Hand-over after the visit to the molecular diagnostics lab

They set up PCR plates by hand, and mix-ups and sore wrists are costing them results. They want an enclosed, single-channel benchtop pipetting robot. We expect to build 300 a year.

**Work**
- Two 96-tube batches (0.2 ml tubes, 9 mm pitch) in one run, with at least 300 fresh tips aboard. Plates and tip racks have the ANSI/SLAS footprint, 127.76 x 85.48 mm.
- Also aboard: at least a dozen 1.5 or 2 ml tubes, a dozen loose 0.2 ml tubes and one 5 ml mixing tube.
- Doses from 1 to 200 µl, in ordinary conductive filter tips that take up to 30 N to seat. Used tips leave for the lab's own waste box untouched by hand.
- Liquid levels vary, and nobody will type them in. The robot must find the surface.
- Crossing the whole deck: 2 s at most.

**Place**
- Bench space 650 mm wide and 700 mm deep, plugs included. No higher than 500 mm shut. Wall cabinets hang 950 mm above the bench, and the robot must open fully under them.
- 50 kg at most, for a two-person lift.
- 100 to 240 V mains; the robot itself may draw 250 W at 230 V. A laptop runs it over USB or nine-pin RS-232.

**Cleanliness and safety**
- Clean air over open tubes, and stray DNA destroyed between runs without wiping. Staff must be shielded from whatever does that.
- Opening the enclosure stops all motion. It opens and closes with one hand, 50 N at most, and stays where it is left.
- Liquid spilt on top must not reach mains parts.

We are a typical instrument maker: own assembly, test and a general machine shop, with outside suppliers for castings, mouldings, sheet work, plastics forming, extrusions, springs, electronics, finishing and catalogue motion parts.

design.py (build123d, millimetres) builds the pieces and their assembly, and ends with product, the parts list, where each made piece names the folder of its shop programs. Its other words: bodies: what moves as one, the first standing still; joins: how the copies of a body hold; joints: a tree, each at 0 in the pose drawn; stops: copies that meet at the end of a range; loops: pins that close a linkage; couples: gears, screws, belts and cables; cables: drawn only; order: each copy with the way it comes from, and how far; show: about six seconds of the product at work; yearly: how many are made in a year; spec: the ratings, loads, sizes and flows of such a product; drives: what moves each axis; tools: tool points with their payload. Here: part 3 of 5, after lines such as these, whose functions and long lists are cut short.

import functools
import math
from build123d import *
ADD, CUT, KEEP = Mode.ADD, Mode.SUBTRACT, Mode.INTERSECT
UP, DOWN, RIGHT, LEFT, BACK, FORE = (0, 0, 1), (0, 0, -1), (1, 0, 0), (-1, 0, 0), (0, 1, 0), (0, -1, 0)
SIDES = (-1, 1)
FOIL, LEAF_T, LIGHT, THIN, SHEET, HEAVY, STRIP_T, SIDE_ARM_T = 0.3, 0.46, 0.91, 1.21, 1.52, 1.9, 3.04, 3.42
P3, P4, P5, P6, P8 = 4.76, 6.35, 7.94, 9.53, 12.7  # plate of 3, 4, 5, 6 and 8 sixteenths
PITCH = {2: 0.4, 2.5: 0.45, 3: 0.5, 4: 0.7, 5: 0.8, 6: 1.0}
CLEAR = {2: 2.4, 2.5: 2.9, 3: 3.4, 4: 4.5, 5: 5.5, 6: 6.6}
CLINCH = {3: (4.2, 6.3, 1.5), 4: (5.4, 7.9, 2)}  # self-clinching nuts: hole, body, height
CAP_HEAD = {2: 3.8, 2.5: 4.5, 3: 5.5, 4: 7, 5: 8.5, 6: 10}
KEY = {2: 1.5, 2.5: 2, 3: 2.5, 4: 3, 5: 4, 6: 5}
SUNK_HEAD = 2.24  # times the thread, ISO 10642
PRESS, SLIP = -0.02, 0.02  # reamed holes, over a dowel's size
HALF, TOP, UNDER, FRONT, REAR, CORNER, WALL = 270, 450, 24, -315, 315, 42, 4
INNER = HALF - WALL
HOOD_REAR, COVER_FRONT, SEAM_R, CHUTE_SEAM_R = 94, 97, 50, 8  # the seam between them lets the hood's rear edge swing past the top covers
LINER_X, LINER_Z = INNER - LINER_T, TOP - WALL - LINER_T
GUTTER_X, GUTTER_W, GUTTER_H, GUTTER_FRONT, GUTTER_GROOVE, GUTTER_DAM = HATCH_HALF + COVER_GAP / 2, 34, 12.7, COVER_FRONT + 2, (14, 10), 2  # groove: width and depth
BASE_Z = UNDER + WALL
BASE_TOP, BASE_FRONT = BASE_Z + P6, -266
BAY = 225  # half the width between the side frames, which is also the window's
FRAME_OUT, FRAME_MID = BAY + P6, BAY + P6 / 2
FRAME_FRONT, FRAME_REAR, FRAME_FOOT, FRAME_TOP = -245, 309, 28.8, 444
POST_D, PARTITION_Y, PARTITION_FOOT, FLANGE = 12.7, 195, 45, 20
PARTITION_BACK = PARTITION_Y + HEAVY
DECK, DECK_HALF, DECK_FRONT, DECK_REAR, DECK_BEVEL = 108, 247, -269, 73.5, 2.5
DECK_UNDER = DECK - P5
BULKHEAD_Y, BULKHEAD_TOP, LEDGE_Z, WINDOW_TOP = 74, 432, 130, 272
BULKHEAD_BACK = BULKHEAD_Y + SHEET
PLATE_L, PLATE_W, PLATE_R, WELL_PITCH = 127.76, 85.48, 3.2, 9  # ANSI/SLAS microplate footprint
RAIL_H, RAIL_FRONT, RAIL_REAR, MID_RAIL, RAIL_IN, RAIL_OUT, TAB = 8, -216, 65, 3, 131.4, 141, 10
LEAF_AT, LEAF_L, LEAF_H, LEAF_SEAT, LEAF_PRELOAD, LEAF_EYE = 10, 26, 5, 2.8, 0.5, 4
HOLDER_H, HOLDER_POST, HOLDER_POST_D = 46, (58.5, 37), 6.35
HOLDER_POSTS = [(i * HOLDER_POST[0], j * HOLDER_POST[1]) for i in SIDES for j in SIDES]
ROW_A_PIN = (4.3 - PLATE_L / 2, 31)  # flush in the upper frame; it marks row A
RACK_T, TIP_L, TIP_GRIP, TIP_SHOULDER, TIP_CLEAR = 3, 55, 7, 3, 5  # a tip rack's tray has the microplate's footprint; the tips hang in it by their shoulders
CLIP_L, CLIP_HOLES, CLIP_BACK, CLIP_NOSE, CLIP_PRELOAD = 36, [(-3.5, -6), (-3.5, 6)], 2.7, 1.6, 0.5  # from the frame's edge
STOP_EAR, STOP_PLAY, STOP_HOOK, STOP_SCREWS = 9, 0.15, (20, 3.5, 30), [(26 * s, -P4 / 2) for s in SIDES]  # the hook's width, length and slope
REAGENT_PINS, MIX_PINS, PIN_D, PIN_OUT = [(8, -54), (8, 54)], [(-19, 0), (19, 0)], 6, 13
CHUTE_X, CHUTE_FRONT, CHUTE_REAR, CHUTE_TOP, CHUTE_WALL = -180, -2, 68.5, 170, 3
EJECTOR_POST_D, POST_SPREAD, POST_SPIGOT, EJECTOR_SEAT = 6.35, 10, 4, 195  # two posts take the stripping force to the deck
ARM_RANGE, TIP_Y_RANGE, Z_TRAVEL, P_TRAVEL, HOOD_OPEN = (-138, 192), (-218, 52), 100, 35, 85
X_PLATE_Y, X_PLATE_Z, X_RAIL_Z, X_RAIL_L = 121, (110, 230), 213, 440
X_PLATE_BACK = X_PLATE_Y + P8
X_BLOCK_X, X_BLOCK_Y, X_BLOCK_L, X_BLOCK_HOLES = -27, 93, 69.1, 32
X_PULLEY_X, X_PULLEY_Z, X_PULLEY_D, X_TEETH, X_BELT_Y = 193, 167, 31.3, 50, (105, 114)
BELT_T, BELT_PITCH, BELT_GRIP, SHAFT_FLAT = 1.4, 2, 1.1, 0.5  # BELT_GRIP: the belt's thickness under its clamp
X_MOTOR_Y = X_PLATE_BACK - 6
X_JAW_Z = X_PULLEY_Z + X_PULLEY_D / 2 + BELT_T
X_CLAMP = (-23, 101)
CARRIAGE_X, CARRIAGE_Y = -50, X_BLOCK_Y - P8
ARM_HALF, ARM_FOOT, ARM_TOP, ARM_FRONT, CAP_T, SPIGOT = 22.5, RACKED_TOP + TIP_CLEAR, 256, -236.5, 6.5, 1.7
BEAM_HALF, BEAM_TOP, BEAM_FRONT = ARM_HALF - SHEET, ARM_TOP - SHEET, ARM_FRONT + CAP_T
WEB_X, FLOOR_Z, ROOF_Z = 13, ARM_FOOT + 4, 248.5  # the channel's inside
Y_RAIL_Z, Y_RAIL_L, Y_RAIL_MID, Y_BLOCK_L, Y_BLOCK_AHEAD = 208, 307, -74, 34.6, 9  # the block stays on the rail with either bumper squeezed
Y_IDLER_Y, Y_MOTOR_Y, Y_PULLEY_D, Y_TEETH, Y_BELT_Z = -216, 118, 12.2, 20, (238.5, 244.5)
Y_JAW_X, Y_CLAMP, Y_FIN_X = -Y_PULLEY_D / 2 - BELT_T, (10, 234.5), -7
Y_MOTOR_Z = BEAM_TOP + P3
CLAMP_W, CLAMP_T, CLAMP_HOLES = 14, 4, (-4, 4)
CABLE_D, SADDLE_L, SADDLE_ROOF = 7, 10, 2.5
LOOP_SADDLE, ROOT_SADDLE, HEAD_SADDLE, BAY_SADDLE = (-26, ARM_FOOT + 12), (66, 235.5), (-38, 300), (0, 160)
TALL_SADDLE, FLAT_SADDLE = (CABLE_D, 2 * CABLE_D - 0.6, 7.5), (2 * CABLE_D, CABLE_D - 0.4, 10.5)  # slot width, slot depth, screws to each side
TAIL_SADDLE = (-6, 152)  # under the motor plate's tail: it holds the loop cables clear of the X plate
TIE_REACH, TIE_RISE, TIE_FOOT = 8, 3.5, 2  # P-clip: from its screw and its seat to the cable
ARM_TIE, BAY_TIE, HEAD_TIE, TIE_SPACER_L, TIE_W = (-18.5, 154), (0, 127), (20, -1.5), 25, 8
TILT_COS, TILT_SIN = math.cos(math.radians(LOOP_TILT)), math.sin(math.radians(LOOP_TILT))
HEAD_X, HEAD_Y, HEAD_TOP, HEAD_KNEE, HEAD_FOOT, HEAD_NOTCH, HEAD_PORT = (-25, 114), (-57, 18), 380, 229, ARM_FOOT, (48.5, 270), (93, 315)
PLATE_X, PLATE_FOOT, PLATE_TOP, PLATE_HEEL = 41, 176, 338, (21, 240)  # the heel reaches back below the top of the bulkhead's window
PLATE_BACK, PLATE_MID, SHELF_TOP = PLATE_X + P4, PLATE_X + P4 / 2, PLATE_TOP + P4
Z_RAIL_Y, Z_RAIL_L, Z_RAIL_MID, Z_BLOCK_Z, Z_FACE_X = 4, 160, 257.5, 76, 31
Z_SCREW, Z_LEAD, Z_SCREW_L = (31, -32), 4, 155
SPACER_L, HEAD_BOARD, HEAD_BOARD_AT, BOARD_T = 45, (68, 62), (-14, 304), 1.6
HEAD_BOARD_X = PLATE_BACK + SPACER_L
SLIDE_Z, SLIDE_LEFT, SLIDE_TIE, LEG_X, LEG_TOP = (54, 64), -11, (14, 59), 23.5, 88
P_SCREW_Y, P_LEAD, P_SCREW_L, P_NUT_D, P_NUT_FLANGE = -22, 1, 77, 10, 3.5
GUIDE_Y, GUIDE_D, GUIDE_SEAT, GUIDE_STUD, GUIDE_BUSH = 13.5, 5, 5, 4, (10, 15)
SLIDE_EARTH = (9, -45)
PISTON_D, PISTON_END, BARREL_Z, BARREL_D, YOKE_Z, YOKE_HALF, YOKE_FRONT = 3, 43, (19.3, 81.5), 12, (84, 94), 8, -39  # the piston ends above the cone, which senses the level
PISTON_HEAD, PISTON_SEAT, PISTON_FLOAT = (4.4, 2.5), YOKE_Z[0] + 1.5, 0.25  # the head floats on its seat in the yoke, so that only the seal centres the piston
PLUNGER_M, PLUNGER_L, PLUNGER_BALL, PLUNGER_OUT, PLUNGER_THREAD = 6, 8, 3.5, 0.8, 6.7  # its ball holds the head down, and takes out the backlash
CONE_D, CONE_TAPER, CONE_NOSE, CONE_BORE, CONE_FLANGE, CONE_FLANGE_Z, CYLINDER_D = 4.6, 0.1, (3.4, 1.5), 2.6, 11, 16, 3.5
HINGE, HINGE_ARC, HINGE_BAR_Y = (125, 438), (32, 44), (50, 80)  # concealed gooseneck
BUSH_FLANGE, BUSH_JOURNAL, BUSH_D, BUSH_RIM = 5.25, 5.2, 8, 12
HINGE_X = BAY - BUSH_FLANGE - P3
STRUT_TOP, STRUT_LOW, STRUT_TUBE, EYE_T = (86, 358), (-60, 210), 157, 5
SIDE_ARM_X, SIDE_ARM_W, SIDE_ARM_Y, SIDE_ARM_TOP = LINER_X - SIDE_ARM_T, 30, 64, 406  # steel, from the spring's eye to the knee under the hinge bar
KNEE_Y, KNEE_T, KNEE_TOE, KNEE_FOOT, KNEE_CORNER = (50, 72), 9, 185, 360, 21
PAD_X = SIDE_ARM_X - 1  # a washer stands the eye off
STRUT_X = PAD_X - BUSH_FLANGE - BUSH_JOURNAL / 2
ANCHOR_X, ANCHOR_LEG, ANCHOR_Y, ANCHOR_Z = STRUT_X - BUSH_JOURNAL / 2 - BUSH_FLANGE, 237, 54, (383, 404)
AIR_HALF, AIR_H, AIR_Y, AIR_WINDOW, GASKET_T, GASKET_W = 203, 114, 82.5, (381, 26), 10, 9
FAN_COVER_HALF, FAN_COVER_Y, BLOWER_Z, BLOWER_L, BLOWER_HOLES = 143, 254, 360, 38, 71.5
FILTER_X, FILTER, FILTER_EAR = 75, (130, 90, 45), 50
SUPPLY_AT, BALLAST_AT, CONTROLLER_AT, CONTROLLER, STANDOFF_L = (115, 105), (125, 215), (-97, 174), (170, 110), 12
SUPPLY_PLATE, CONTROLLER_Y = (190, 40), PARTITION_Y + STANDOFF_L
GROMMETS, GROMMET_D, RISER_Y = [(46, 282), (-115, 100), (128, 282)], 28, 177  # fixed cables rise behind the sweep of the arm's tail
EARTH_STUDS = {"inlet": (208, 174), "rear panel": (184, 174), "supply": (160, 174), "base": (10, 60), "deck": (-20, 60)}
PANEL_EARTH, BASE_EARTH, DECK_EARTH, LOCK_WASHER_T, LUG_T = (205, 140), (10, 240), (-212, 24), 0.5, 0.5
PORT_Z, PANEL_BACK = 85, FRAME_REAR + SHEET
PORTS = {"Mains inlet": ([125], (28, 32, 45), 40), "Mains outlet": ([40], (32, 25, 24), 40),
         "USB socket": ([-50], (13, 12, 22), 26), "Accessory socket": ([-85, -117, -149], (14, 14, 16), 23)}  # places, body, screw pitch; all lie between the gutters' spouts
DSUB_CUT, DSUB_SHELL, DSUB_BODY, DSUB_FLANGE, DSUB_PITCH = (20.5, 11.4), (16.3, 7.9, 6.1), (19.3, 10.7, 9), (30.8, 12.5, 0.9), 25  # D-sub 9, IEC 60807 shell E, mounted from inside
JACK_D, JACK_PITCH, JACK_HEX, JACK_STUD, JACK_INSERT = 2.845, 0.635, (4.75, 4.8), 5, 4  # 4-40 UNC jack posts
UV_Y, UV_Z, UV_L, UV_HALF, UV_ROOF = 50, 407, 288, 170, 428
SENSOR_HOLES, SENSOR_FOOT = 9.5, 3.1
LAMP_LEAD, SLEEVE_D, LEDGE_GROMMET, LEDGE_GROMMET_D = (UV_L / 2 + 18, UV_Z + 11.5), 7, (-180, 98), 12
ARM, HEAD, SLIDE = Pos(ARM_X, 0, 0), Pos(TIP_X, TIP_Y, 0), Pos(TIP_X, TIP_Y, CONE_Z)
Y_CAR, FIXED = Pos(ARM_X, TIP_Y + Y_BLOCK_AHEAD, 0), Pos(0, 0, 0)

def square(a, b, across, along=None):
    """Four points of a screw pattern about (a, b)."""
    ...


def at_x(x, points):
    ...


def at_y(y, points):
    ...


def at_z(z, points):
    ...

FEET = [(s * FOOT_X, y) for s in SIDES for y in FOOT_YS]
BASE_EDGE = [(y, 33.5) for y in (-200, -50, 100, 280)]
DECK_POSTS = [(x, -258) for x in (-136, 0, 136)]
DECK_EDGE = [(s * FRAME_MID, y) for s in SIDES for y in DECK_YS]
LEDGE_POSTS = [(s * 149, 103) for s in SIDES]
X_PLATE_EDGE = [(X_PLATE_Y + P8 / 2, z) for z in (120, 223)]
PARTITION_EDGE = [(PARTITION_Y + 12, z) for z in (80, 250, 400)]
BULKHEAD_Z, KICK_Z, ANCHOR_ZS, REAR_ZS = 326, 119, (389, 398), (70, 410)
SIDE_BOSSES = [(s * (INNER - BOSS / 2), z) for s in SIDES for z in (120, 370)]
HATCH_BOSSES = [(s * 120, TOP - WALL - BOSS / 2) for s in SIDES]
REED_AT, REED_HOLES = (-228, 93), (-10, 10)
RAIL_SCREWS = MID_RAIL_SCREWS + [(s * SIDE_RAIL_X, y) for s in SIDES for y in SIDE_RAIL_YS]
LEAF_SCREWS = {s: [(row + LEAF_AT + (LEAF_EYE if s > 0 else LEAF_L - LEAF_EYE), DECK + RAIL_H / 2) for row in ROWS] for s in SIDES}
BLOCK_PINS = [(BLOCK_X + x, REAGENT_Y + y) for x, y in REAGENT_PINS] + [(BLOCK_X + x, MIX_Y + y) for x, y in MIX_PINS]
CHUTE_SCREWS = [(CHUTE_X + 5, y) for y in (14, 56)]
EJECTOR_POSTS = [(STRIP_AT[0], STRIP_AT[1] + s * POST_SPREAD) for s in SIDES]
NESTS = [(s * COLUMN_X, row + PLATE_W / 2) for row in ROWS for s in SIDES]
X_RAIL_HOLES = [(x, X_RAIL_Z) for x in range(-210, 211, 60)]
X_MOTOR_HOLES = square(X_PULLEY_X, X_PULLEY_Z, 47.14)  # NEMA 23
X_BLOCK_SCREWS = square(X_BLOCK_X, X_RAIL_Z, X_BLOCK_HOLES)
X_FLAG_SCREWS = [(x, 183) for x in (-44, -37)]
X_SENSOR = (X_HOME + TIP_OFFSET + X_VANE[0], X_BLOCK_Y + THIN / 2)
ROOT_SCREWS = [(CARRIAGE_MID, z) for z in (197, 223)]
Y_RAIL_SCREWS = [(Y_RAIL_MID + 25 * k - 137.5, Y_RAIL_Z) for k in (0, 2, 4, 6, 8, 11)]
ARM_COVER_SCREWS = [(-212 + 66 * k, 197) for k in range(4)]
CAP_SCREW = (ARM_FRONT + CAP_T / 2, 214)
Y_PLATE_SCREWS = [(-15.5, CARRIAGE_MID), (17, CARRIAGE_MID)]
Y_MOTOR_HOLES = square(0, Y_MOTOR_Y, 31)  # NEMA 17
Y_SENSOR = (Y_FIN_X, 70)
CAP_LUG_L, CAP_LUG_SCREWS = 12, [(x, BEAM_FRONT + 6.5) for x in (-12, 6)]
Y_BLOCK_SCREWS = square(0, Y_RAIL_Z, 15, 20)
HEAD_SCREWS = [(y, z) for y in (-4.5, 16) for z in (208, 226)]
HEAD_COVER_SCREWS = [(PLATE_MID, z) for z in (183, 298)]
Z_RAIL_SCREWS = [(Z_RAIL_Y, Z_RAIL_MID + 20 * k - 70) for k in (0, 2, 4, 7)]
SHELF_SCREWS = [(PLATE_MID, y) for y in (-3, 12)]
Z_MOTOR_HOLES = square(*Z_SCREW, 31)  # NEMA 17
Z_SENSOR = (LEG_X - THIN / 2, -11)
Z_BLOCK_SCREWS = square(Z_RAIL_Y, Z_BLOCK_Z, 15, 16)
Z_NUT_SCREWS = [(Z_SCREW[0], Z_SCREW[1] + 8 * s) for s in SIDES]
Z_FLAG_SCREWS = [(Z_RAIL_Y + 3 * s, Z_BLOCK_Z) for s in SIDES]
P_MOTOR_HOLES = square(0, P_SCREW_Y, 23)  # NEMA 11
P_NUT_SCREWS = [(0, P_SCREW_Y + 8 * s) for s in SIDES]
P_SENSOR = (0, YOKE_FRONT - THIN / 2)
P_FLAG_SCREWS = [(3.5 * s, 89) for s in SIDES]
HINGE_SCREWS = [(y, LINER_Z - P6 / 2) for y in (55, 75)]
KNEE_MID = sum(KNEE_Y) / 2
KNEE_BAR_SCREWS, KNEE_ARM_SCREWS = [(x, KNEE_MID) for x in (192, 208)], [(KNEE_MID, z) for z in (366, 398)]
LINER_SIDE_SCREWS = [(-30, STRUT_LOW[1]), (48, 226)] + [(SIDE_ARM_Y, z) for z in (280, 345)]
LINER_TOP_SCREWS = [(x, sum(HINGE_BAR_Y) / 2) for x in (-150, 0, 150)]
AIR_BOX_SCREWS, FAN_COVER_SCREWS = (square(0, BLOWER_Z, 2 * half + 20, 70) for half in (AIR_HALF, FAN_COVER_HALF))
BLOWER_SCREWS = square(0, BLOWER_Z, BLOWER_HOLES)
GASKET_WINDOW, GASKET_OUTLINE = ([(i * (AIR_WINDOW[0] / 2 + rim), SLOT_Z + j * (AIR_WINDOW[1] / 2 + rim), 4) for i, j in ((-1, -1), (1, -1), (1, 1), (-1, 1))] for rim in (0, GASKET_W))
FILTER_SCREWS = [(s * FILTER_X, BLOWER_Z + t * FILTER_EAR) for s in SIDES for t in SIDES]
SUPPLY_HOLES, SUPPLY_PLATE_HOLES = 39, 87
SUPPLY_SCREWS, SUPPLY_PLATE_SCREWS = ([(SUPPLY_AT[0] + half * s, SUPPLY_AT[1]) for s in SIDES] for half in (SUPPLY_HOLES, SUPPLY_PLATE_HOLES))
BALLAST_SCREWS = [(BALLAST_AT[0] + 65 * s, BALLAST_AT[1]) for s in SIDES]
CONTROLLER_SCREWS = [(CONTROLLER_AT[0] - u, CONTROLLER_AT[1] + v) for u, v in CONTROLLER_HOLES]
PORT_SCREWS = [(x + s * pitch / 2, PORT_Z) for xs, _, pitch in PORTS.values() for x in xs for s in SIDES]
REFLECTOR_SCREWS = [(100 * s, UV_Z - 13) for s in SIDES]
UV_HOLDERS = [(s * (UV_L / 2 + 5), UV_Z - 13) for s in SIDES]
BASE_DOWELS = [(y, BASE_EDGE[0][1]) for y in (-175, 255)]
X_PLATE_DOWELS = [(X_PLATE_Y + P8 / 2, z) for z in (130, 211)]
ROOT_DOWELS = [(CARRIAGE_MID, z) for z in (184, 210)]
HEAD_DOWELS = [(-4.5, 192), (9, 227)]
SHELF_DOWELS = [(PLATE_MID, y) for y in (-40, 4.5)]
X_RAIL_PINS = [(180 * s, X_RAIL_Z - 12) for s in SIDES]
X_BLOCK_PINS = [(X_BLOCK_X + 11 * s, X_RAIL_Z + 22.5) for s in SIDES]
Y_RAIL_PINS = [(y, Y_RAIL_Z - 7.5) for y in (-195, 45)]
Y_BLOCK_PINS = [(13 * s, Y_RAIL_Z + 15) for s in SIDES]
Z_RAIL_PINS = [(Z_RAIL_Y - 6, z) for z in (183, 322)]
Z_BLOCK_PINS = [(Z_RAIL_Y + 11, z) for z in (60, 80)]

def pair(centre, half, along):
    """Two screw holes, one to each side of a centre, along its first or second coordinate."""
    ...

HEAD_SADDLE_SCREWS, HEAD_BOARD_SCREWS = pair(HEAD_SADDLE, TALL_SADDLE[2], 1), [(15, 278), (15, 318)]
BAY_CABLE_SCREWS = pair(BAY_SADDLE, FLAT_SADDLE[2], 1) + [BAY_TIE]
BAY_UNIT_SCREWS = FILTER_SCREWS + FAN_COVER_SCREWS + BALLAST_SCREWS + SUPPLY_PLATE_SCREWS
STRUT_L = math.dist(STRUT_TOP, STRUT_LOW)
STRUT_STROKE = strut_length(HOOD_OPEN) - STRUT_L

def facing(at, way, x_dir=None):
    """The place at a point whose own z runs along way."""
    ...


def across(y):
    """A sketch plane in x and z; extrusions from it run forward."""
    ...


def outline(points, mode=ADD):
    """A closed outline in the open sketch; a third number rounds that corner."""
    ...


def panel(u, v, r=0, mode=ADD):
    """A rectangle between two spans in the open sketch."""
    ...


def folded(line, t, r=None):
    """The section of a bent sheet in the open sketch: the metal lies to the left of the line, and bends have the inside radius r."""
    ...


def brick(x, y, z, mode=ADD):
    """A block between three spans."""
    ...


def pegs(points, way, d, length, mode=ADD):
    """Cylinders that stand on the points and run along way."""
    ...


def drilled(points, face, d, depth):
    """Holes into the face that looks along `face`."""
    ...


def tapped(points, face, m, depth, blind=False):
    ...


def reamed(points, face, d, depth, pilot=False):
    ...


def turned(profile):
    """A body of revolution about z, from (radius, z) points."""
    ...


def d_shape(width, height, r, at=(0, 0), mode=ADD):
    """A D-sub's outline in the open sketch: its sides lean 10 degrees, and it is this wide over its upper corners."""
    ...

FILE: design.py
def make_yoke():
    """Carries the lead screw's nut, the piston, and a ball bush that keeps it from tilting."""
    low, high = YOKE_Z
    with BuildPart() as part:
        with BuildSketch(Plane.XY.offset(low)):
            panel((-YOKE_HALF, YOKE_HALF), (YOKE_FRONT, GUIDE_Y + 7), 1.5)
        extrude(amount=high - low)
        reamed([(0, P_SCREW_Y, high)], UP, P_NUT_D + SLIP, high - low)
        reamed([(0, GUIDE_Y, high)], UP, GUIDE_BUSH[0] + SLIP, high - low)
        drilled([(0, 0, high)], UP, PISTON_D + 2 * PISTON_FLOAT, high - low)
        drilled([(0, 0, high)], UP, PLUNGER_M - PITCH[PLUNGER_M], high - PISTON_SEAT)
        tapped([(0, 0, high)], UP, PLUNGER_M, PLUNGER_THREAD)
        tapped(at_z(high, P_NUT_SCREWS), UP, 2.5, high - low)
        tapped(at_y(YOKE_FRONT, P_FLAG_SCREWS), FORE, 2, 5.5, blind=True)
    return part.part


# ---- Rear bay
def make_partition():
    with BuildPart() as part:
        with BuildSketch(Plane.XY.offset(PARTITION_FOOT)):
            folded([(-BAY, PARTITION_Y + FLANGE), (-BAY, PARTITION_Y), (BAY, PARTITION_Y), (BAY, PARTITION_Y + FLANGE)], HEAVY)
        extrude(amount=BULKHEAD_TOP - PARTITION_FOOT)
        with BuildSketch(Plane.YZ):
            folded([(PARTITION_BACK, BULKHEAD_TOP), (PARTITION_BACK, TOP - WALL), (COVER_FRONT + 8, TOP - WALL)], HEAVY)  # carries the top panel
        extrude(amount=GUTTER_X - GUTTER_W / 2 - 3, both=True)
        with BuildSketch(across(PARTITION_BACK)):
            with Locations(*[(s * FILTER_X, BLOWER_Z) for s in SIDES]):
                RectangleRounded(FILTER[0] - 16, FILTER[1] - 16, 5)
            with Locations(*GROMMETS):
                Circle(GROMMET_D / 2)
        extrude(amount=HEAVY, mode=CUT)
        drilled(at_y(PARTITION_BACK, BAY_UNIT_SCREWS + AIR_BOX_SCREWS), BACK, CLINCH[4][0], HEAVY)
        drilled(at_y(PARTITION_BACK, CONTROLLER_SCREWS + BAY_CABLE_SCREWS), BACK, CLINCH[3][0], HEAVY)
        drilled(at_y(PARTITION_BACK, EARTH_STUDS.values()), BACK, 4, HEAVY)
        drilled(at_y(PARTITION_BACK, SUPPLY_SCREWS), BACK, 8, HEAVY)  # room for the heads
        for s in SIDES:
            drilled(at_x(s * BAY, PARTITION_EDGE), (s, 0, 0), CLINCH[4][0], HEAVY)
    return part.part


def make_supply_plate():
    """The supply is screwed to it from below, and both come out to the rear."""
    with BuildPart() as part:
        with BuildSketch():
            RectangleRounded(*SUPPLY_PLATE, 3)
        extrude(amount=HEAVY)
        drilled(at_z(0, pair((0, 0), SUPPLY_HOLES, 0)), DOWN, CLEAR[3], HEAVY)
        drilled(at_z(0, pair((0, 0), SUPPLY_PLATE_HOLES, 0)), DOWN, CLEAR[4], HEAVY)
    return part.part


def tray(half, depth, screws):
    """A folded box with its floor at y = 0; its two ears bear on the partition, and its corners close to 0.3."""
    relief, low, high = 2 * SHEET + 0.3, BLOWER_Z - AIR_H / 2, BLOWER_Z + AIR_H / 2
    with BuildSketch(Plane.XY.offset(BLOWER_Z)) as plan:
        side = [(half, 0), (half, depth - SHEET), (half + 17, depth - SHEET)]
        folded([(-x, y) for x, y in side[::-1]] + side, SHEET)
    extrude(plan.sketch, amount=AIR_H / 2 - relief, both=True)
    with BuildSketch(Plane.YZ) as section:
        folded([(depth - 0.3, high), (0, high), (0, low), (depth - 0.3, low)], SHEET)
    extrude(section.sketch, amount=half - relief, both=True)
    for s in SIDES:
        brick((s * half, s * (half - SHEET)), (relief, depth - relief), (low + SHEET + 0.3, high - SHEET - 0.3))
    for z in (low, high - SHEET):
        brick((-half, half), (relief, depth - 0.3), (z, z + SHEET))
    drilled(at_y(depth, screws), BACK, CLEAR[4], SHEET)


def make_fan_cover():
    """The blower presses room air into it and on through the filters, so that every leak after them blows outward."""
    with BuildPart() as part:
        tray(FAN_COVER_HALF, FAN_COVER_Y - PARTITION_BACK, FAN_COVER_SCREWS)
        drilled([(0, 0, BLOWER_Z)], FORE, 76, SHEET)
        drilled(at_y(0, BLOWER_SCREWS), FORE, CLINCH[4][0], SHEET)
    return part.part


def make_air_box():
    """Leads the filtered air to the bulkhead's slots."""
    with BuildPart() as part:
        tray(AIR_HALF, PARTITION_Y - AIR_Y, AIR_BOX_SCREWS)
        with BuildSketch(across(SHEET)):
            outline(GASKET_WINDOW)
        extrude(amount=SHEET, mode=CUT)
    return part.part


def make_air_gasket():
    """Soft foam, squeezed from 10 to 7 between bulkhead and air box."""
    with BuildPart() as part:
        with BuildSketch(across((AIR_Y + BULKHEAD_BACK) / 2)):
            outline(GASKET_OUTLINE)
            outline(GASKET_WINDOW, CUT)
        extrude(amount=GASKET_T / 2, both=True)
    return part.part


def make_reflector():
    with BuildPart() as part:
        with BuildSketch(Plane.YZ):
            folded([(BULKHEAD_Y, UV_Z - 19), (BULKHEAD_Y, UV_ROOF), (UV_Y - 16, UV_ROOF), (UV_Y - 26, UV_ROOF - 11)], THIN)
        extrude(amount=UV_HALF, both=True)
        drilled(at_y(BULKHEAD_Y, REFLECTOR_SCREWS + UV_HOLDERS), BACK, CLEAR[3], THIN)
        drilled([(s * LAMP_LEAD[0], BULKHEAD_Y, LAMP_LEAD[1]) for s in SIDES], BACK, SLEEVE_D, THIN)
    return part.part


@functools.cache
def make_screw(standard, m, length):
    """The origin is on the face that bears on the work, and the shank points to -z."""
    r, tip, head = m / 2, 0.12 * m, CAP_HEAD[m] / 2
    shank = [(0, -length), (r - tip, -length), (r, tip - length)]
    top, rest = {"ISO4762": (m, [(r, 0), (head, 0), (head, 0.9 * m), (head - 0.1 * m, m)]),
                 "ISO7380": (0.55 * m, [(r, 0), (0.95 * m, 0), (0.95 * m, 0.08 * m), (0.75 * m, 0.36 * m), (0.4 * m, 0.55 * m)]),
                 "ISO7045": (0.8 * m, [(r, 0), (m, 0), (m, 0.35 * m), (0.6 * m, 0.8 * m)]),
                 "ISO10642": (0, [(r, r - SUNK_HEAD * r), (SUNK_HEAD * r, 0)]), "ISO4026": (0, [(r, 0)])}[standard]
    with BuildPart() as part:
        turned(shank + rest + [(0, top)])
        with BuildSketch(Plane.XY.offset(top)):
            RegularPolygon({"ISO4762": KEY[m], "ISO4026": m / 2}.get(standard, 0.63 * m) / 2, 6, major_radius=False)
        extrude(amount=-0.4 * m, mode=CUT)
    return part.part


def make_ring(bore, d, height, z=0):
    with BuildPart() as part:
        pegs([(0, 0, z)], UP, d, height)
        if bore:
            drilled([(0, 0, z)], DOWN, bore, height)
    return part.part


def make_nut(m, across_flats, height, dome=0):
    with BuildPart() as part:
        with BuildSketch():
            RegularPolygon(across_flats / 2, 6, major_radius=False)
        extrude(amount=height)
        if dome:
            turned([(0, height), (0.76 * m, height), (0.76 * m, dome, 0.74 * m), (0, dome)])
        drilled([(0, 0, 0)], DOWN, m, dome - 3 if dome else height)
    return part.part


def make_bumper(d, height):
    with BuildPart() as part:
        Cone(0.42 * d, d / 2, height, align=(Align.CENTER, Align.CENTER, Align.MAX))
    return part.part


def make_stud_part(d, length, m, stud, bore=0):
    """A rubber buffer, a shoulder screw's shank or a spacer: it stands on z = 0, with its stud below."""
    with BuildPart() as part:
        pegs([(0, 0, 0)], UP, d, length)
        pegs([(0, 0, 0)], DOWN, m, stud)
        if bore:
            drilled([(0, 0, length)], UP, m, bore)
    return part.part


def make_guide_post():
    length = YOKE_Z[1] + P_TRAVEL - SLIDE_Z[1] + GUIDE_SEAT
    with BuildPart() as part:
        add(make_stud_part(GUIDE_D - 0.02, length, GUIDE_STUD, 5))
        pegs([(0, 0, length)], UP, 8, 3.5)
        with BuildSketch(Plane.XY.offset(length + 3.5)):
            RegularPolygon(1.25, 6, major_radius=False)
        extrude(amount=-2, mode=CUT)
    return part.part


def make_plunger():
    """Its ball's crown is at z = 0."""
    r, top = PLUNGER_M / 2, PLUNGER_OUT + PLUNGER_L
    with BuildPart() as part:
        turned([(0, PLUNGER_OUT), (r - 0.7, PLUNGER_OUT), (r, PLUNGER_OUT + 0.7), (r, top), (0, top)])
        with Locations((0, 0, PLUNGER_BALL / 2)):
            Sphere(PLUNGER_BALL / 2)
        with BuildSketch(Plane.XY.offset(top)):
            RegularPolygon(r / 2, 6, major_radius=False)
        extrude(amount=-2, mode=CUT)
    return part.part


def make_o_ring(bore, cord):
    with BuildPart() as part:
        Torus((bore + cord) / 2, cord / 2)
    return part.part


MOTOR_THREAD = {0: 5, 2.5: 3.5, 3: 4.5}  # depth, by thread


def make_stepper(side, length, pilot, holes, m, shaft):
    """The mounting face is z = 0 and the body lies below it; m = 0 gives NEMA 23's plain flange holes."""
    with BuildPart() as part:
        with BuildSketch():
            Rectangle(side, side)
            chamfer(vertices(), 0.07 * side)
        extrude(amount=-length)
        pegs([(0, 0, 0)], UP, pilot, 1.6 if side > 50 else 2)
        drilled([(0, 0, 2)], UP, shaft + 0.06, length - 1)
        drilled(at_z(0, square(0, 0, holes)), UP, m or 4.8, MOTOR_THREAD[m])
        if not m:
            with BuildSketch(Plane.XY.offset(-5)):
                with Locations(*square(0, 0, holes + 10)):
                    RectangleRounded(20, 20, 4.5)
            extrude(amount=-length, mode=CUT)
    return part.part


def make_rotor(d, out, inside, flat=0):
    """The shaft's flat looks along +x."""
    with BuildPart() as part:
        pegs([(0, 0, 3 - inside)], UP, d, out + inside - 3)
        if flat:
            brick((d / 2 - flat, d), (-d, d), (4, out), CUT)
    return part.part


def make_pulley(d, teeth, width, flange, hub, hub_length, bore, both):
    """Teeth from z = 0 to width, with flange and hub beyond; the set screw enters from +x."""
    with BuildPart() as part:
        with BuildSketch():
            Circle(d / 2)
            with PolarLocations(d / 2, teeth):
                Rectangle(1.4, 1.1, mode=CUT)
        extrude(amount=width)
        pegs([(0, 0, width)], UP, flange, 1)
        if both:
            pegs([(0, 0, 0)], DOWN, flange, 1)
        pegs([(0, 0, width + 1)], UP, hub, hub_length)
        drilled([(0, 0, -1)], DOWN, bore, width + hub_length + 2)
        drilled([(hub / 2, 0, width + 1 + hub_length / 2)], RIGHT, 3, hub / 2)
    return part.part


def make_y_idler():
    with BuildPart() as part:
        turned([(3.53, 0.5), (9, 0.5), (9, 1.5), (Y_PULLEY_D / 2, 1.5), (Y_PULLEY_D / 2, 8.5), (9, 8.5), (9, 9.5), (3.53, 9.5)])
    return part.part


def make_belt(span, d, width, toothed):
    """Round two pulleys on the x axis, from z = 0 up."""
    with BuildPart() as part:
        with BuildSketch():
            SlotCenterToCenter(span, d + 2 * BELT_T)
            SlotCenterToCenter(span, d, mode=CUT)
            if toothed:
                count = int(span / BELT_PITCH)
                for s in SIDES:
                    saw = [((k - count) * BELT_PITCH / 2, s * (d / 2 + 0.7 * (k % 2))) for k in range(2 * count + 1)]
                    outline(saw + [(saw[-1][0], s), (saw[0][0], s)], CUT)
        extrude(amount=width)
    return part.part


GUIDES = {"X": dict(rail=(20, 15.5), block=(42, X_BLOCK_L, 28, 6), holes=(32, 32), m=5, depth=7),  # rail: width, height; block: width, length, height, gap under it
          "Y": dict(rail=(12, 8), block=(27, Y_BLOCK_L, 13, 3), holes=(20, 15), m=3, depth=3.5, seat=3.5),  # seat: of the rail's screw heads
          "Z": dict(rail=(9, 6.5), block=(20, 40, 10, 2), holes=(15, 16), m=3, depth=3, seat=3)}


def guide_section(width, height, play):
    w, groove = width / 2 + play, 0.08 * width
    side = [(w, -1 if play else 0), (w, 0.55 * height), (w - groove, 0.7 * height), (w, 0.85 * height), (w, height + play)]
    outline(side + [(-x, z) for x, z in side[::-1]], CUT if play else ADD)


def make_guide_rail(axis, length, count, pitch):
    """Along y, on its seat at z = 0. The X rail is tapped from behind."""
    (width, height), points = GUIDES[axis]["rail"], [(0, pitch * (k - (count - 1) / 2)) for k in range(count)]
    with BuildPart() as part:
        with BuildSketch(Plane.XZ):
            guide_section(width, height, 0)
        extrude(amount=length / 2, both=True)
        if axis == "X":
            drilled(at_z(0, points), DOWN, 6, 9)
        else:
            drilled(at_z(height, points), UP, 3.5, height)
            drilled(at_z(height, points), UP, 6, height - GUIDES[axis]["seat"])
    return part.part


def make_guide_block(axis):
    g = GUIDES[axis]
    width, length, height, gap = g["block"]
    with BuildPart() as part:
        with BuildSketch(Plane.XZ):
            panel((-width / 2, width / 2), (gap, height))
            guide_section(*g["rail"], 0.04)
        extrude(amount=length / 2, both=True)
        drilled(at_z(height, square(0, 0, *g["holes"])), UP, g["m"], g["depth"])
    return part.part


def make_z_nut():
    with BuildPart() as part:
        with BuildSketch():
            Circle(11)
            Rectangle(13, 22, mode=KEEP)
        extrude(amount=3.5)
        pegs([(0, 0, 0)], DOWN, 10.2, 10)
        drilled([(0, 0, 3.5)], UP, 8, 14)
        drilled([(0, y - Z_SCREW[1], 3.5) for _, y in Z_NUT_SCREWS], UP, CLEAR[3], 3.5)
    return part.part


def make_p_nut():
    """The pilot stands on z = 0; under the flange, a spring presses its second half against the thread's other flank."""
    with BuildPart() as part:
        with BuildSketch():
            Circle(11)
            Rectangle(12, 22, mode=KEEP)
        extrude(amount=-P_NUT_FLANGE)
        pegs([(0, 0, 0)], UP, P_NUT_D - 0.04, 10)
        pegs([(0, 0, -P_NUT_FLANGE)], DOWN, 9, 8)
        drilled([(0, 0, 10)], UP, 6, 22)
        drilled([(0, y - P_SCREW_Y, 0) for _, y in P_NUT_SCREWS], UP, CLEAR[2.5], P_NUT_FLANGE)
    return part.part


def make_light_barrier():
    with BuildPart() as part:
        brick((-12.25, 12.25), (-3.15, 3.15), (0, SENSOR_FOOT))
        for s in SIDES:
            brick((1.55 * s, 5.95 * s), (-3.15, 3.15), (SENSOR_FOOT, 10.8))
        drilled([(s * SENSOR_HOLES, 0, 0) for s in SIDES], DOWN, 3.2, SENSOR_FOOT)
    return part.part


def make_unit(size, screws=(), d=0, foot=0, foot_size=None):
    """A cased unit on z = 0, with holes in its foot or in its underside."""
    with BuildPart() as part:
        with BuildSketch():
            RectangleRounded(*size[:2], 1.5)
        extrude(amount=size[2])
        if foot:
            with BuildSketch():
                RectangleRounded(*foot_size, 1.5)
            extrude(amount=foot)
        drilled(at_z(0, screws), DOWN, d, foot or 6)
    return part.part


def make_socket(name):
    """The panel's outer face is z = 0."""
    _, (w, h, depth), pitch = PORTS[name]
    with BuildPart() as part:
        Box(w, h, depth, align=(Align.CENTER, Align.CENTER, Align.MAX))
        with BuildSketch():
            RectangleRounded(pitch + 7, h + 3, 3)
        extrude(amount=2)
        with BuildSketch(Plane.XY.offset(2)):
            Circle(w / 2 - 2) if w == h else RectangleRounded(w - 4, min(h - 4, 17), 2)
        extrude(amount=-9, mode=CUT)
        drilled([(s * pitch / 2, 0, 2) for s in SIDES], UP, CLEAR[3], 2)
    return part.part


def make_d_sub():
    """The panel's inner face is z = 0; two threaded inserts stand behind the flange."""
    posts = pair((0, 0), DSUB_PITCH / 2, 0)
    with BuildPart() as part:
        with BuildSketch():
            RectangleRounded(*DSUB_FLANGE[:2], 1)
        extrude(amount=-DSUB_FLANGE[2])
        for (width, height, length), way in ((DSUB_SHELL, 1), (DSUB_BODY, -1)):
            with BuildSketch():
                d_shape(width, height, 2.5)
            extrude(amount=way * length)
        pegs(at_z(0, posts), DOWN, 4.8, JACK_INSERT)
        drilled(at_z(0, posts), UP, JACK_D, JACK_INSERT)
        drilled([(2.77 * (k - (count - 1) / 2), y, DSUB_SHELL[2]) for count, y in ((5, 1.42), (4, -1.42)) for k in range(count)], UP, 1.1, 5)
    return part.part


def make_jack_post():
    with BuildPart() as part:
        with BuildSketch():
            RegularPolygon(JACK_HEX[0] / 2, 6, major_radius=False)
        extrude(amount=JACK_HEX[1])
        pegs([(0, 0, 0)], DOWN, JACK_D, JACK_STUD)
        drilled([(0, 0, JACK_HEX[1])], UP, JACK_D, JACK_HEX[1] - 1)
    return part.part


def make_rocker_switch():
    with BuildPart() as part:
        brick((-9.5, 9.5), (-6.35, 6.35), (-11, 0))
        brick((-3.9, 3.9), (-2.4, 2.4), (-17.1, -11))
        brick((-10.5, 10.5), (-7.5, 7.5), (0, 2))
        with BuildSketch(Plane.XZ):
            outline([(-8.3, 2), (8.3, 2), (8.3, 5.1), (-8.3, 3.1)])
        extrude(amount=5, both=True)
    return part.part


def make_led():
    with BuildPart() as part:
        turned([(0, 0), (1.9, 0), (1.9, 1), (1.5, 1), (1.5, 5.16, 1.45), (0, 5.16)])
        brick((-1.5, 1.5), (-0.25, 0.25), (-4, 0))
    return part.part


def make_blower():
    with BuildPart() as part:
        with BuildSketch():
            RectangleRounded(80, 80, 4)
            Circle(38, mode=CUT)
            Circle(19)
            with PolarLocations(28, 7):
                Rectangle(26, 2, rotation=20)
        extrude(amount=BLOWER_L)
        drilled(at_z(0, square(0, 0, BLOWER_HOLES)), DOWN, CLEAR[4], BLOWER_L)
    return part.part


def make_filter():
    with BuildPart() as part:
        add(make_unit(FILTER, [(0, s * FILTER_EAR) for s in SIDES], CLEAR[4], 3, (20, 2 * FILTER_EAR + 10)))
        with BuildSketch(Plane.XY.offset(FILTER[2])):
            with GridLocations(8, 0, 15, 1):
                Rectangle(4, FILTER[1] - 12)
        extrude(amount=-6, mode=CUT)
    return part.part


def make_uv_tube():
    with BuildPart() as part:
        Cylinder(8, UV_L)
        Box(1.5, 6, UV_L + 14)  # the G5 pins
    return part.part


def make_uv_holder():
    """A G5 holder; it stands on the reflector at z = 0, and the tube's pins slide in from the front."""
    reach = BULKHEAD_Y - THIN - UV_Y
    with BuildPart() as part:
        brick((-4.5, 4.5), (-8, 8), (0, reach + 8))
        brick((-4.5, 4.5), (-18, -8), (0, 3))
        brick((-4.5, 4.5), (-0.75, 0.75), (reach - 3, reach + 8), CUT)
        drilled([(0, -13, 0)], DOWN, CLEAR[3], 3)
    return part.part


def make_grommet(d, wall):
    r = d / 2
    with BuildPart() as part:
        turned([(r - 2.5, -2), (r - 0.5, -2), (r + 0.8, 0), (r, 0), (r, wall), (r + 3, wall), (r + 3, wall + 2), (r - 2.5, wall + 2)])
    return part.part


def make_sleeve(hole, flange, length):
    """A push-in rubber sleeve for thin leads; its flange stands on z = 0."""
    r, bore = hole / 2 + 0.1, hole / 2 - 0.8
    with BuildPart() as part:
        turned([(bore, -length), (r - 0.4, -length), (r, 0.7 - length), (r, 0), (flange / 2, 0), (flange / 2, 1), (bore, 1)])
    return part.part


def make_clinch_nut(m):
    shank, body, height = CLINCH[m]
    with BuildPart() as part:
        turned([(m / 2, -0.9), (shank / 2, -0.9), (shank / 2, 0), (body / 2, 0), (body / 2, height), (m / 2, height)])
    return part.part


def make_nyloc():
    with BuildPart() as part:
        add(make_nut(3, 5.5, 2.4))
        turned([(1.5, 2.4), (2.6, 2.4), (2.2, 4), (1.5, 4)])
    return part.part


def make_t_nut():
    """DIN 508 for a slot of 6; its shoulders bear on z = 0, and the slot runs along x."""
    with BuildPart() as part:
        brick((-5, 5), (-5, 5), (0, 4))
        brick((-5, 5), (-2.85, 2.85), (-4, 0))
        drilled([(0, 0, 4)], UP, 5, 8)
    return part.part


def make_p_clip():
    """About its screw; the cable runs along y."""
    with BuildPart() as part:
        brick((-4, TIE_REACH), (-TIE_W / 2, TIE_W / 2), (0, TIE_FOOT))
        pegs([(TIE_REACH, -TIE_W / 2, TIE_RISE)], BACK, 2 * TIE_RISE, TIE_W)
        drilled([(TIE_REACH, -TIE_W / 2, TIE_RISE)], FORE, 4.8, TIE_W)
        drilled([(0, 0, 0)], DOWN, CLEAR[3], TIE_FOOT)
    return part.part


def strut_eye(z, way):
    """An eye on the strut's axis, z; its pin runs along x."""
    pegs([(-EYE_T / 2, 0, z)], RIGHT, 14, EYE_T)
    brick((-EYE_T / 2, EYE_T / 2), (-4, 4), (z, z + 11 * way))
    drilled([(EYE_T / 2, 0, z)], RIGHT, BUSH_D + 0.05, EYE_T)


def make_strut_tube():
    with BuildPart() as part:
        turned([(0, 11), (7.5, 11, 1.5), (7.5, STRUT_TUBE, 1.5), (3.04, STRUT_TUBE), (3.04, STRUT_TUBE - 12), (6.5, STRUT_TUBE - 12), (6.5, 16), (0, 16)])
        strut_eye(0, 1)
    return part.part


def make_strut_rod():
    piston = STRUT_TUBE - 12 - STRUT_STROKE
    with BuildPart() as part:
        turned([(0, piston - 8), (6.46, piston - 8), (6.46, piston), (3, piston), (3, STRUT_L - 24), (5, STRUT_L - 24), (5, STRUT_L - 11), (0, STRUT_L - 11)])
        strut_eye(STRUT_L, -1)
    return part.part


def make_tip():
    bore, end = CONE_D / 2 - 0.04, TIP_GRIP - TIP_L
    r = bore + CONE_TAPER / 2 * TIP_GRIP
    with BuildPart() as part:
        turned([(r, TIP_GRIP), (3.75, TIP_GRIP), (3.5, -TIP_SHOULDER), (2.9, -TIP_SHOULDER), (2.3, -28), (0.55, end), (0.25, end), (1.9, -28), (bore, 0)])
    return part.part


def make_lug(m, d, t, reach):
    with BuildPart() as part:
        with BuildSketch():
            Circle(d / 2)
            panel((0, reach), (-1.5, 1.5))
            Circle(m / 2 + 0.1, mode=CUT)
        extrude(amount=t)
    return part.part


@functools.cache
def make_pin(d, length):
    r, c = d / 2, d / 10
    with BuildPart() as part:
        turned([(0, 0), (r - c, 0), (r, c), (r, length - c), (r - c, length), (0, length)])
    return part.part


# ---- Places
def turned_to(points, way, x_dir=None, frame=FIXED):
    return [frame * facing(p, way, x_dir) for p in points]


def both_sides(x, points, outward=1):
    """Places on both sides of the middle, looking outward or inward."""
    return [facing((s * x, y, z), (s * outward, 0, 0), BACK) for s in SIDES for y, z in points]


def lifted(places, z):
    return [place * Pos(0, 0, z) for place in places]


HOLDERS = [Pos(x, y, DECK) for x, y in NESTS[2:]]
HOLDER_FRAMES = [holder * end for holder in HOLDERS for end in (Rot(180, 0, 0), Pos(0, 0, HOLDER_H))]
RACK_CLIPS = [holder * Pos(PLATE_L / 2, 0, HOLDER_H - P4) for holder in HOLDERS]
RACK_STOPS = [holder * Pos(-PLATE_L / 2, 0, HOLDER_H) for holder in HOLDERS]
LEAVES = [facing((s * (RAIL_IN + LEAF_SEAT), y, z), (-s, 0, 0), UP) for s in SIDES for y, z in LEAF_SCREWS[s]]
KNEES = [Pos(0, KNEE_MID, 0) * Rot(0, 0, 90 - 90 * s) for s in SIDES]
BUSHES = both_sides(BAY, [HINGE], -1) + both_sides(ANCHOR_X, [STRUT_TOP]) + both_sides(PAD_X, [STRUT_LOW], -1)
STRUT_WAY = Vector(0, STRUT_LOW[0] - STRUT_TOP[0], STRUT_LOW[1] - STRUT_TOP[1]).normalized()
STRUTS = [facing((s * STRUT_X, *STRUT_TOP), STRUT_WAY, RIGHT) for s in SIDES]
BOSSES = turned_to(at_y(FRAME_REAR, SIDE_BOSSES + HATCH_BOSSES), BACK, RIGHT)
REEDS = both_sides(FRAME_OUT, [REED_AT])
X_MOTOR = facing((X_PULLEY_X, X_MOTOR_Y, X_PULLEY_Z), FORE, RIGHT)
X_PULLEY = facing((X_PULLEY_X, X_BELT_Y[0] - 0.5, X_PULLEY_Z), BACK, UP)
X_IDLER = facing((-X_PULLEY_X, X_BELT_Y[0] - 0.5, X_PULLEY_Z), BACK)
Y_MOTOR = ARM * facing((0, Y_MOTOR_Y, Y_MOTOR_Z), DOWN, RIGHT)
Y_PULLEY = ARM * Pos(0, Y_MOTOR_Y, Y_BELT_Z[0] - 0.5)
Y_IDLER = ARM * Pos(0, Y_IDLER_Y, Y_BELT_Z[0] - 2)
Z_MOTOR = HEAD * facing((*Z_SCREW, SHELF_TOP), DOWN, RIGHT)
P_MOTOR = SLIDE * Pos(0, P_SCREW_Y, SLIDE_Z[0])
Y_PLATE_SEATS = turned_to(at_z(Y_MOTOR_Z, Y_PLATE_SCREWS), UP, frame=ARM)
ROOT_SEATS = turned_to(at_x(BEAM_HALF, ROOT_SCREWS), RIGHT, frame=ARM)
AXLE_END = Y_IDLER * Rot(180, 0, 0)
CLAMPS = [ARM * facing((*X_CLAMP, X_JAW_Z), DOWN, LEFT), Y_CAR * facing((Y_JAW_X, *Y_CLAMP), RIGHT, BACK)]
BARRIERS = [facing((*X_SENSOR, LEDGE_Z), UP, BACK), ARM * Pos(*Y_SENSOR, FLOOR_Z),
            HEAD * facing((*Z_SENSOR, PLATE_TOP), DOWN, RIGHT), SLIDE * facing((*P_SENSOR, SLIDE_Z[1]), UP, BACK)]
TALL_SADDLES = [ARM * facing((ARM_HALF, *LOOP_SADDLE), RIGHT, (0, TILT_SIN, TILT_COS)), HEAD * facing((HEAD_BOARD_X + BOARD_T, *HEAD_SADDLE), RIGHT, UP)]
TAIL_SADDLE_AT = ARM * facing((*TAIL_SADDLE, BEAM_TOP), DOWN, BACK)
FLAT_SADDLES = [ARM * facing((ARM_HALF, *ROOT_SADDLE), RIGHT, UP), facing((BAY_SADDLE[0], PARTITION_Y, BAY_SADDLE[1]), FORE, UP)]
BUMPERS = [ARM * facing((-12, BEAM_FRONT + SPIGOT, Y_RAIL_Z + 4), FORE), ARM * facing((-12, CARRIAGE_Y, Y_RAIL_Z + 4), BACK), HEAD * Pos(Z_FACE_X + 4, -4, PLATE_TOP)]
SLEEVES = turned_to([(s * LAMP_LEAD[0], BULKHEAD_Y - THIN, LAMP_LEAD[1]) for s in SIDES], FORE)
TIES = [ARM * facing((*ARM_TIE, Y_MOTOR_Z), UP, BACK), HEAD * facing((*HEAD_TIE, SHELF_TOP + TIE_SPACER_L), UP, BACK), facing((BAY_TIE[0], PARTITION_Y, BAY_TIE[1]), FORE, UP),
        SLIDE * facing((SLIDE_LEFT, *SLIDE_TIE), LEFT, (0, -TILT_COS, -TILT_SIN))]


def on_partition(at, gap=0):
    return facing((at[0], PARTITION_BACK + gap, at[1]), BACK, LEFT)


def on_panel(x):
    return facing((x, PANEL_BACK, PORT_Z), BACK, LEFT)


def astride(places, half, z):
    """Two screws at each place, to both sides along its own x."""
    return [place * Pos(s * half, 0, z) for place in places for s in SIDES]

STUD_EARTHS = [on_partition(at) for at in EARTH_STUDS.values()] + [facing((PANEL_EARTH[0], FRAME_REAR, PANEL_EARTH[1]), FORE, LEFT)]
SCREW_EARTHS = [facing((*BASE_EARTH, BASE_TOP), UP, LEFT), facing((*DECK_EARTH, DECK_UNDER), DOWN, RIGHT), SLIDE * facing((*SLIDE_EARTH, SLIDE_Z[0]), DOWN, LEFT)]
EARTHS, PORT_NUTS = STUD_EARTHS + SCREW_EARTHS, turned_to(at_y(FRAME_REAR, PORT_SCREWS), FORE, UP)
CLINCHED = {  # catalogue name, the sheet that it is pressed into, places
    "Flange nut": ("CLINCH M4", "Partition-1", both_sides(BAY - HEAVY, PARTITION_EDGE, -1)),
    "Bay nut": ("CLINCH M4", "Partition-1", turned_to(at_y(PARTITION_Y, BAY_UNIT_SCREWS), FORE) + turned_to(at_y(PARTITION_BACK, AIR_BOX_SCREWS), BACK)),
    "Saddle nut": ("CLINCH M3", "Partition-1", turned_to(at_y(PARTITION_BACK, BAY_CABLE_SCREWS), BACK)),
    "Standoff": (f"STANDOFF M3x{STANDOFF_L}", "Partition-1", turned_to(at_y(PARTITION_Y, CONTROLLER_SCREWS), BACK)),
    "Earth stud": ("STUD M4x8", "Partition-1", lifted(STUD_EARTHS[:-1], -HEAVY)),
    "Panel stud": ("STUD M4x8", "Rear panel-1", lifted(STUD_EARTHS[-1:], -SHEET)),
    "Reflector nut": ("CLINCH M3", "Bulkhead-1", turned_to(at_y(BULKHEAD_BACK, REFLECTOR_SCREWS + UV_HOLDERS), BACK)),
    "Blower nut": ("CLINCH M4", "Fan cover-1", turned_to(at_y(FAN_COVER_Y - SHEET, BLOWER_SCREWS), FORE)),
}
DOWELS = {  # diameter, length, how far it stands out of the face, the piece that it is pressed into, places on that face
    "Base dowel": (4, 16, 7, ["Base-1"] * 4, both_sides(BAY, BASE_DOWELS)),
    "X plate dowel": (4, 16, 0, ["X plate-1"] * 4, both_sides(FRAME_OUT, X_PLATE_DOWELS)),
    "Root dowel": (4, 16, 0, ["Beam-1"] * 2, turned_to(at_x(BEAM_HALF, ROOT_DOWELS), RIGHT, frame=ARM)),
    "Head dowel": (3, 10, 4, ["Y carriage-1"] * 2, turned_to(at_x(PLATE_BACK, HEAD_DOWELS), LEFT, frame=HEAD)),
    "Shelf dowel": (2, 8, 4, ["Head plate-1"] * 2, turned_to(at_z(PLATE_TOP, SHELF_DOWELS), UP, frame=HEAD)),
    "X rail pin": (4, 12, 4, ["X plate-1"] * 2, turned_to(at_y(X_PLATE_Y, X_RAIL_PINS), FORE)),
    "X block pin": (3, 12, 5, ["X carriage-1"] * 2, turned_to(at_y(X_BLOCK_Y, X_BLOCK_PINS), BACK, frame=ARM)),
    "Y rail pin": (3, 10, 2.5, ["Beam-1"] * 2, turned_to(at_x(WEB_X, Y_RAIL_PINS), LEFT, frame=ARM)),
    "Y block pin": (3, 10, 4, ["Y carriage-1"] * 2, turned_to(at_x(0, Y_BLOCK_PINS), RIGHT, frame=Y_CAR)),
    "Z rail pin": (3, 6, 1.5, ["Head plate-1"] * 2, turned_to(at_x(PLATE_X, Z_RAIL_PINS), LEFT, frame=HEAD)),
    "Z block pin": (2, 8, 4, ["Z slide-1"] * 2, turned_to(at_x(Z_FACE_X, Z_BLOCK_PINS), RIGHT, frame=SLIDE)),
    "Block pin": (PIN_D, 20, PIN_OUT, ["Deck-1"] * 4, turned_to(at_z(DECK, BLOCK_PINS), UP)),
    "Row A pin": (3, 6, 0, [f"Holder frame-{n}" for n in (2, 4, 6, 8)], [frame * Pos(*ROW_A_PIN, 0) for frame in HOLDER_FRAMES[1::2]]),
}

# Every screw on a moving part, a guide, a pulley or a pivot is set in medium threadlocker.
CAP, BUTTON, SUNK, PAN, GRUB = "ISO4762", "ISO7380", "ISO10642", "ISO7045", "ISO4026"
SCREWS = {
    "Foot screw": (CAP, 6, 20, turned_to(at_z(BASE_TOP, FEET), UP)),
    "Post screw": (SUNK, 4, 16, turned_to(at_z(BASE_Z, DECK_POSTS + LEDGE_POSTS), DOWN)),
    "Frame screw": (CAP, 4, 16, both_sides(FRAME_OUT, BASE_EDGE)),
    "Ledge screw": (SUNK, 4, 16, turned_to(at_z(LEDGE_Z, LEDGE_POSTS), UP)),
    "Deck screw": (SUNK, 4, 16, turned_to(at_z(DECK, DECK_POSTS + DECK_EDGE), UP)),
    "Nest rail screw": (SUNK, 3, 14, turned_to(at_z(DECK + RAIL_H, RAIL_SCREWS), UP)),
    "Leaf screw": (PAN, 2, 3, lifted(LEAVES, LEAF_T)),
    "Holder screw": (SUNK, 3, 12, [frame * Pos(x, y, 0) for frame in HOLDER_FRAMES for x, y in HOLDER_POSTS]),
    "Clip screw": (PAN, 2, 3, [clip * facing((x, y, -FOIL), DOWN) for clip in RACK_CLIPS for x, y in CLIP_HOLES]),
    "Stop screw": (PAN, 2, 4, [stop * facing((-LIGHT, y, z), LEFT) for stop in RACK_STOPS for y, z in STOP_SCREWS]),
    "Chute screw": (CAP, 3, 10, turned_to(at_z(DECK + CHUTE_WALL, CHUTE_SCREWS), UP)),
    "Ejector post screw": (SUNK, 3, 16, turned_to(at_z(DECK_UNDER, EJECTOR_POSTS), DOWN)),
    "Ejector screw": (CAP, 3, 30, turned_to(at_z(EJECTOR_SEAT, EJECTOR_POSTS), UP)),
    "Bulkhead screw": (BUTTON, 4, 10, turned_to([(s * FRAME_MID, BULKHEAD_Y, BULKHEAD_Z) for s in SIDES], FORE)),
    "Strip screw": (BUTTON, 4, 12, turned_to([(s * FRAME_MID, BULKHEAD_Y - STRIP_T, KICK_Z) for s in SIDES], FORE)),
    "X plate screw": (CAP, 5, 16, both_sides(FRAME_OUT, X_PLATE_EDGE)),
    "X rail screw": (CAP, 6, 20, turned_to(at_y(X_PLATE_BACK, X_RAIL_HOLES), BACK)),
    "X motor screw": (CAP, 4, 12, turned_to(at_y(X_MOTOR_Y + 5, X_MOTOR_HOLES), BACK)),
    "X pulley screw": (GRUB, 3, 6, [X_PULLEY * facing((6.35 / 2 - SHAFT_FLAT + 6, 0, 14.5), RIGHT)]),
    "X idler screw": (CAP, 5, 35, [X_IDLER * Rot(180, 0, 0)]),
    "X block screw": (CAP, 5, 12, turned_to(at_y(CARRIAGE_Y + 5.7, X_BLOCK_SCREWS), FORE, frame=ARM)),
    "X flag screw": (BUTTON, 3, 8, turned_to(at_y(X_BLOCK_Y + THIN, X_FLAG_SCREWS), BACK, frame=ARM)),
    "Axle screw": (BUTTON, 3, 5, lifted([AXLE_END], 0.5)),
    "Clamp screw": (CAP, 3, 10, astride(CLAMPS, CLAMP_HOLES[1], BELT_GRIP + CLAMP_T)),
    "Barrier screw": (CAP, 3, 8, astride(BARRIERS[:1] + BARRIERS[2:], SENSOR_HOLES, SENSOR_FOOT)),
    "Y barrier screw": (CAP, 3, 6, astride(BARRIERS[1:2], SENSOR_HOLES, SENSOR_FOOT)),
    "Root screw": (CAP, 5, 20, lifted(ROOT_SEATS, 1)),
    "Y rail screw": (CAP, 3, 10, turned_to(at_x(WEB_X - GUIDES["Y"]["seat"], Y_RAIL_SCREWS), LEFT, frame=ARM)),
    "Y plate screw": (CAP, 4, 16, lifted(Y_PLATE_SEATS, 0.8)),
    "Y motor screw": (CAP, 3, 8, turned_to(at_z(BEAM_TOP, Y_MOTOR_HOLES), DOWN, frame=ARM)),
    "Y pulley screw": (GRUB, 3, 5, [Y_PULLEY * facing((2.5 - SHAFT_FLAT + 5, 0, 11.5), RIGHT)]),
    "Y block screw": (CAP, 3, 16, turned_to(at_x(-13, Y_BLOCK_SCREWS), LEFT, frame=Y_CAR)),
    "Arm cover screw": (BUTTON, 4, 8, turned_to(at_x(ARM_HALF, ARM_COVER_SCREWS), RIGHT, frame=ARM)),
    "End cap screw": (BUTTON, 3, 6, turned_to(at_x(ARM_HALF, [CAP_SCREW]), RIGHT, frame=ARM)),
    "Cap lug screw": (SUNK, 3, 8, turned_to(at_z(ARM_FOOT, CAP_LUG_SCREWS), DOWN, frame=ARM)),
    "P-clip screw": (BUTTON, 3, 6, lifted(TIES, TIE_FOOT)),
    "Tall saddle screw": (BUTTON, 3, 25, astride(TALL_SADDLES, TALL_SADDLE[2], TALL_SADDLE[1] + SADDLE_ROOF)),
    "Tail saddle screw": (BUTTON, 3, 20, astride([TAIL_SADDLE_AT], TALL_SADDLE[2], TALL_SADDLE[1] + SADDLE_ROOF)),
    "Flat saddle screw": (BUTTON, 3, 14, astride(FLAT_SADDLES, FLAT_SADDLE[2], FLAT_SADDLE[1] + SADDLE_ROOF)),
    "Head screw": (CAP, 3, 10, turned_to(at_x(PLATE_X + 3.2, HEAD_SCREWS), LEFT, frame=HEAD)),
    "Head cover screw": (BUTTON, 3, 6, turned_to(at_y(HEAD_Y[0], HEAD_COVER_SCREWS), FORE, frame=HEAD)),
    "Head board screw": (BUTTON, 3, 6, turned_to(at_x(HEAD_BOARD_X + BOARD_T, HEAD_BOARD_SCREWS), RIGHT, frame=HEAD)),
    "Z rail screw": (CAP, 3, 8, turned_to(at_x(PLATE_X - GUIDES["Z"]["seat"], Z_RAIL_SCREWS), LEFT, frame=HEAD)),
    "Shelf screw": (CAP, 3, 12, turned_to(at_z(SHELF_TOP, SHELF_SCREWS), UP, frame=HEAD)),
    "Z motor screw": (SUNK, 3, 10, turned_to(at_z(PLATE_TOP, Z_MOTOR_HOLES), DOWN, frame=HEAD)),
    "Z block screw": (CAP, 3, 10, turned_to(at_x(LEG_X, Z_BLOCK_SCREWS), LEFT, frame=SLIDE)),
    "Z nut screw": (CAP, 3, 10, turned_to(at_z(SLIDE_Z[1] + 3.5, Z_NUT_SCREWS), UP, frame=SLIDE)),
    "Z flag screw": (PAN, 2, 5, turned_to(at_x(LEG_X - THIN, Z_FLAG_SCREWS), LEFT, frame=SLIDE)),
    "P motor screw": (CAP, 2.5, 10, turned_to(at_z(SLIDE_Z[1] - 2.7, P_MOTOR_HOLES), UP, frame=SLIDE)),
    "P nut screw": (CAP, 2.5, 10, turned_to(at_z(YOKE_Z[0] - P_NUT_FLANGE, P_NUT_SCREWS), DOWN, frame=SLIDE)),
    "P flag screw": (PAN, 2, 6, turned_to(at_y(YOKE_FRONT - THIN, P_FLAG_SCREWS), FORE, frame=SLIDE)),
    "Partition screw": (CAP, 4, 14, both_sides(FRAME_OUT, PARTITION_EDGE)),
    "Earth screw": (CAP, 4, 6, lifted(SCREW_EARTHS, LOCK_WASHER_T + LUG_T)),
    "Air box screw": (BUTTON, 4, 6, turned_to(at_y(PARTITION_Y - SHEET, AIR_BOX_SCREWS), FORE)),
    "Fan cover screw": (BUTTON, 4, 6, turned_to(at_y(PARTITION_BACK + SHEET, FAN_COVER_SCREWS), BACK)),
    "Blower screw": (CAP, 4, 45, turned_to(at_y(FAN_COVER_Y + BLOWER_L, BLOWER_SCREWS), BACK)),
    "Filter screw": (CAP, 4, 8, turned_to(at_y(PARTITION_BACK + 3, FILTER_SCREWS), BACK)),
    "Supply screw": (BUTTON, 3, 5, turned_to(at_y(PARTITION_BACK, SUPPLY_SCREWS), FORE)),
    "Supply plate screw": (BUTTON, 4, 6, turned_to(at_y(PARTITION_BACK + HEAVY, SUPPLY_PLATE_SCREWS), BACK)),
    "Ballast screw": (BUTTON, 4, 6, turned_to(at_y(PARTITION_BACK + 2, BALLAST_SCREWS), BACK)),
    "Controller screw": (BUTTON, 3, 6, turned_to(at_y(CONTROLLER_Y + BOARD_T, CONTROLLER_SCREWS), BACK)),
    "Reflector screw": (BUTTON, 3, 5, turned_to(at_y(BULKHEAD_Y - THIN, REFLECTOR_SCREWS), FORE)),
    "Lamp holder screw": (BUTTON, 3, 8, turned_to(at_y(BULKHEAD_Y - THIN - 3, UV_HOLDERS), FORE)),
    "Hood switch screw": (BUTTON, 3, 8, astride(REEDS, REED_HOLES[1], 2)),
    "Anchor screw": (CAP, 4, 20, turned_to([(s * FRAME_MID, BULKHEAD_Y - 10, z) for s in SIDES for z in ANCHOR_ZS], FORE)),
    "Pivot screw": (BUTTON, 4, 16, lifted(BUSHES, BUSH_FLANGE + BUSH_JOURNAL + 1)),
    "Gooseneck screw": (CAP, 4, 12, both_sides(HINGE_X + P3, HINGE_SCREWS)),
    "Knee screw": (CAP, 4, 16, turned_to([(s * x, y, LINER_Z - P6 - KNEE_T) for s in SIDES for x, y in KNEE_BAR_SCREWS], DOWN)),
    "Side arm screw": (CAP, 4, 12, both_sides(SIDE_ARM_X - KNEE_T, KNEE_ARM_SCREWS, -1)),
    "Liner side screw": (SUNK, 3, 6, both_sides(INNER, LINER_SIDE_SCREWS)),
    "Liner top screw": (SUNK, 3, 10, turned_to(at_z(TOP - WALL, LINER_TOP_SCREWS), UP)),
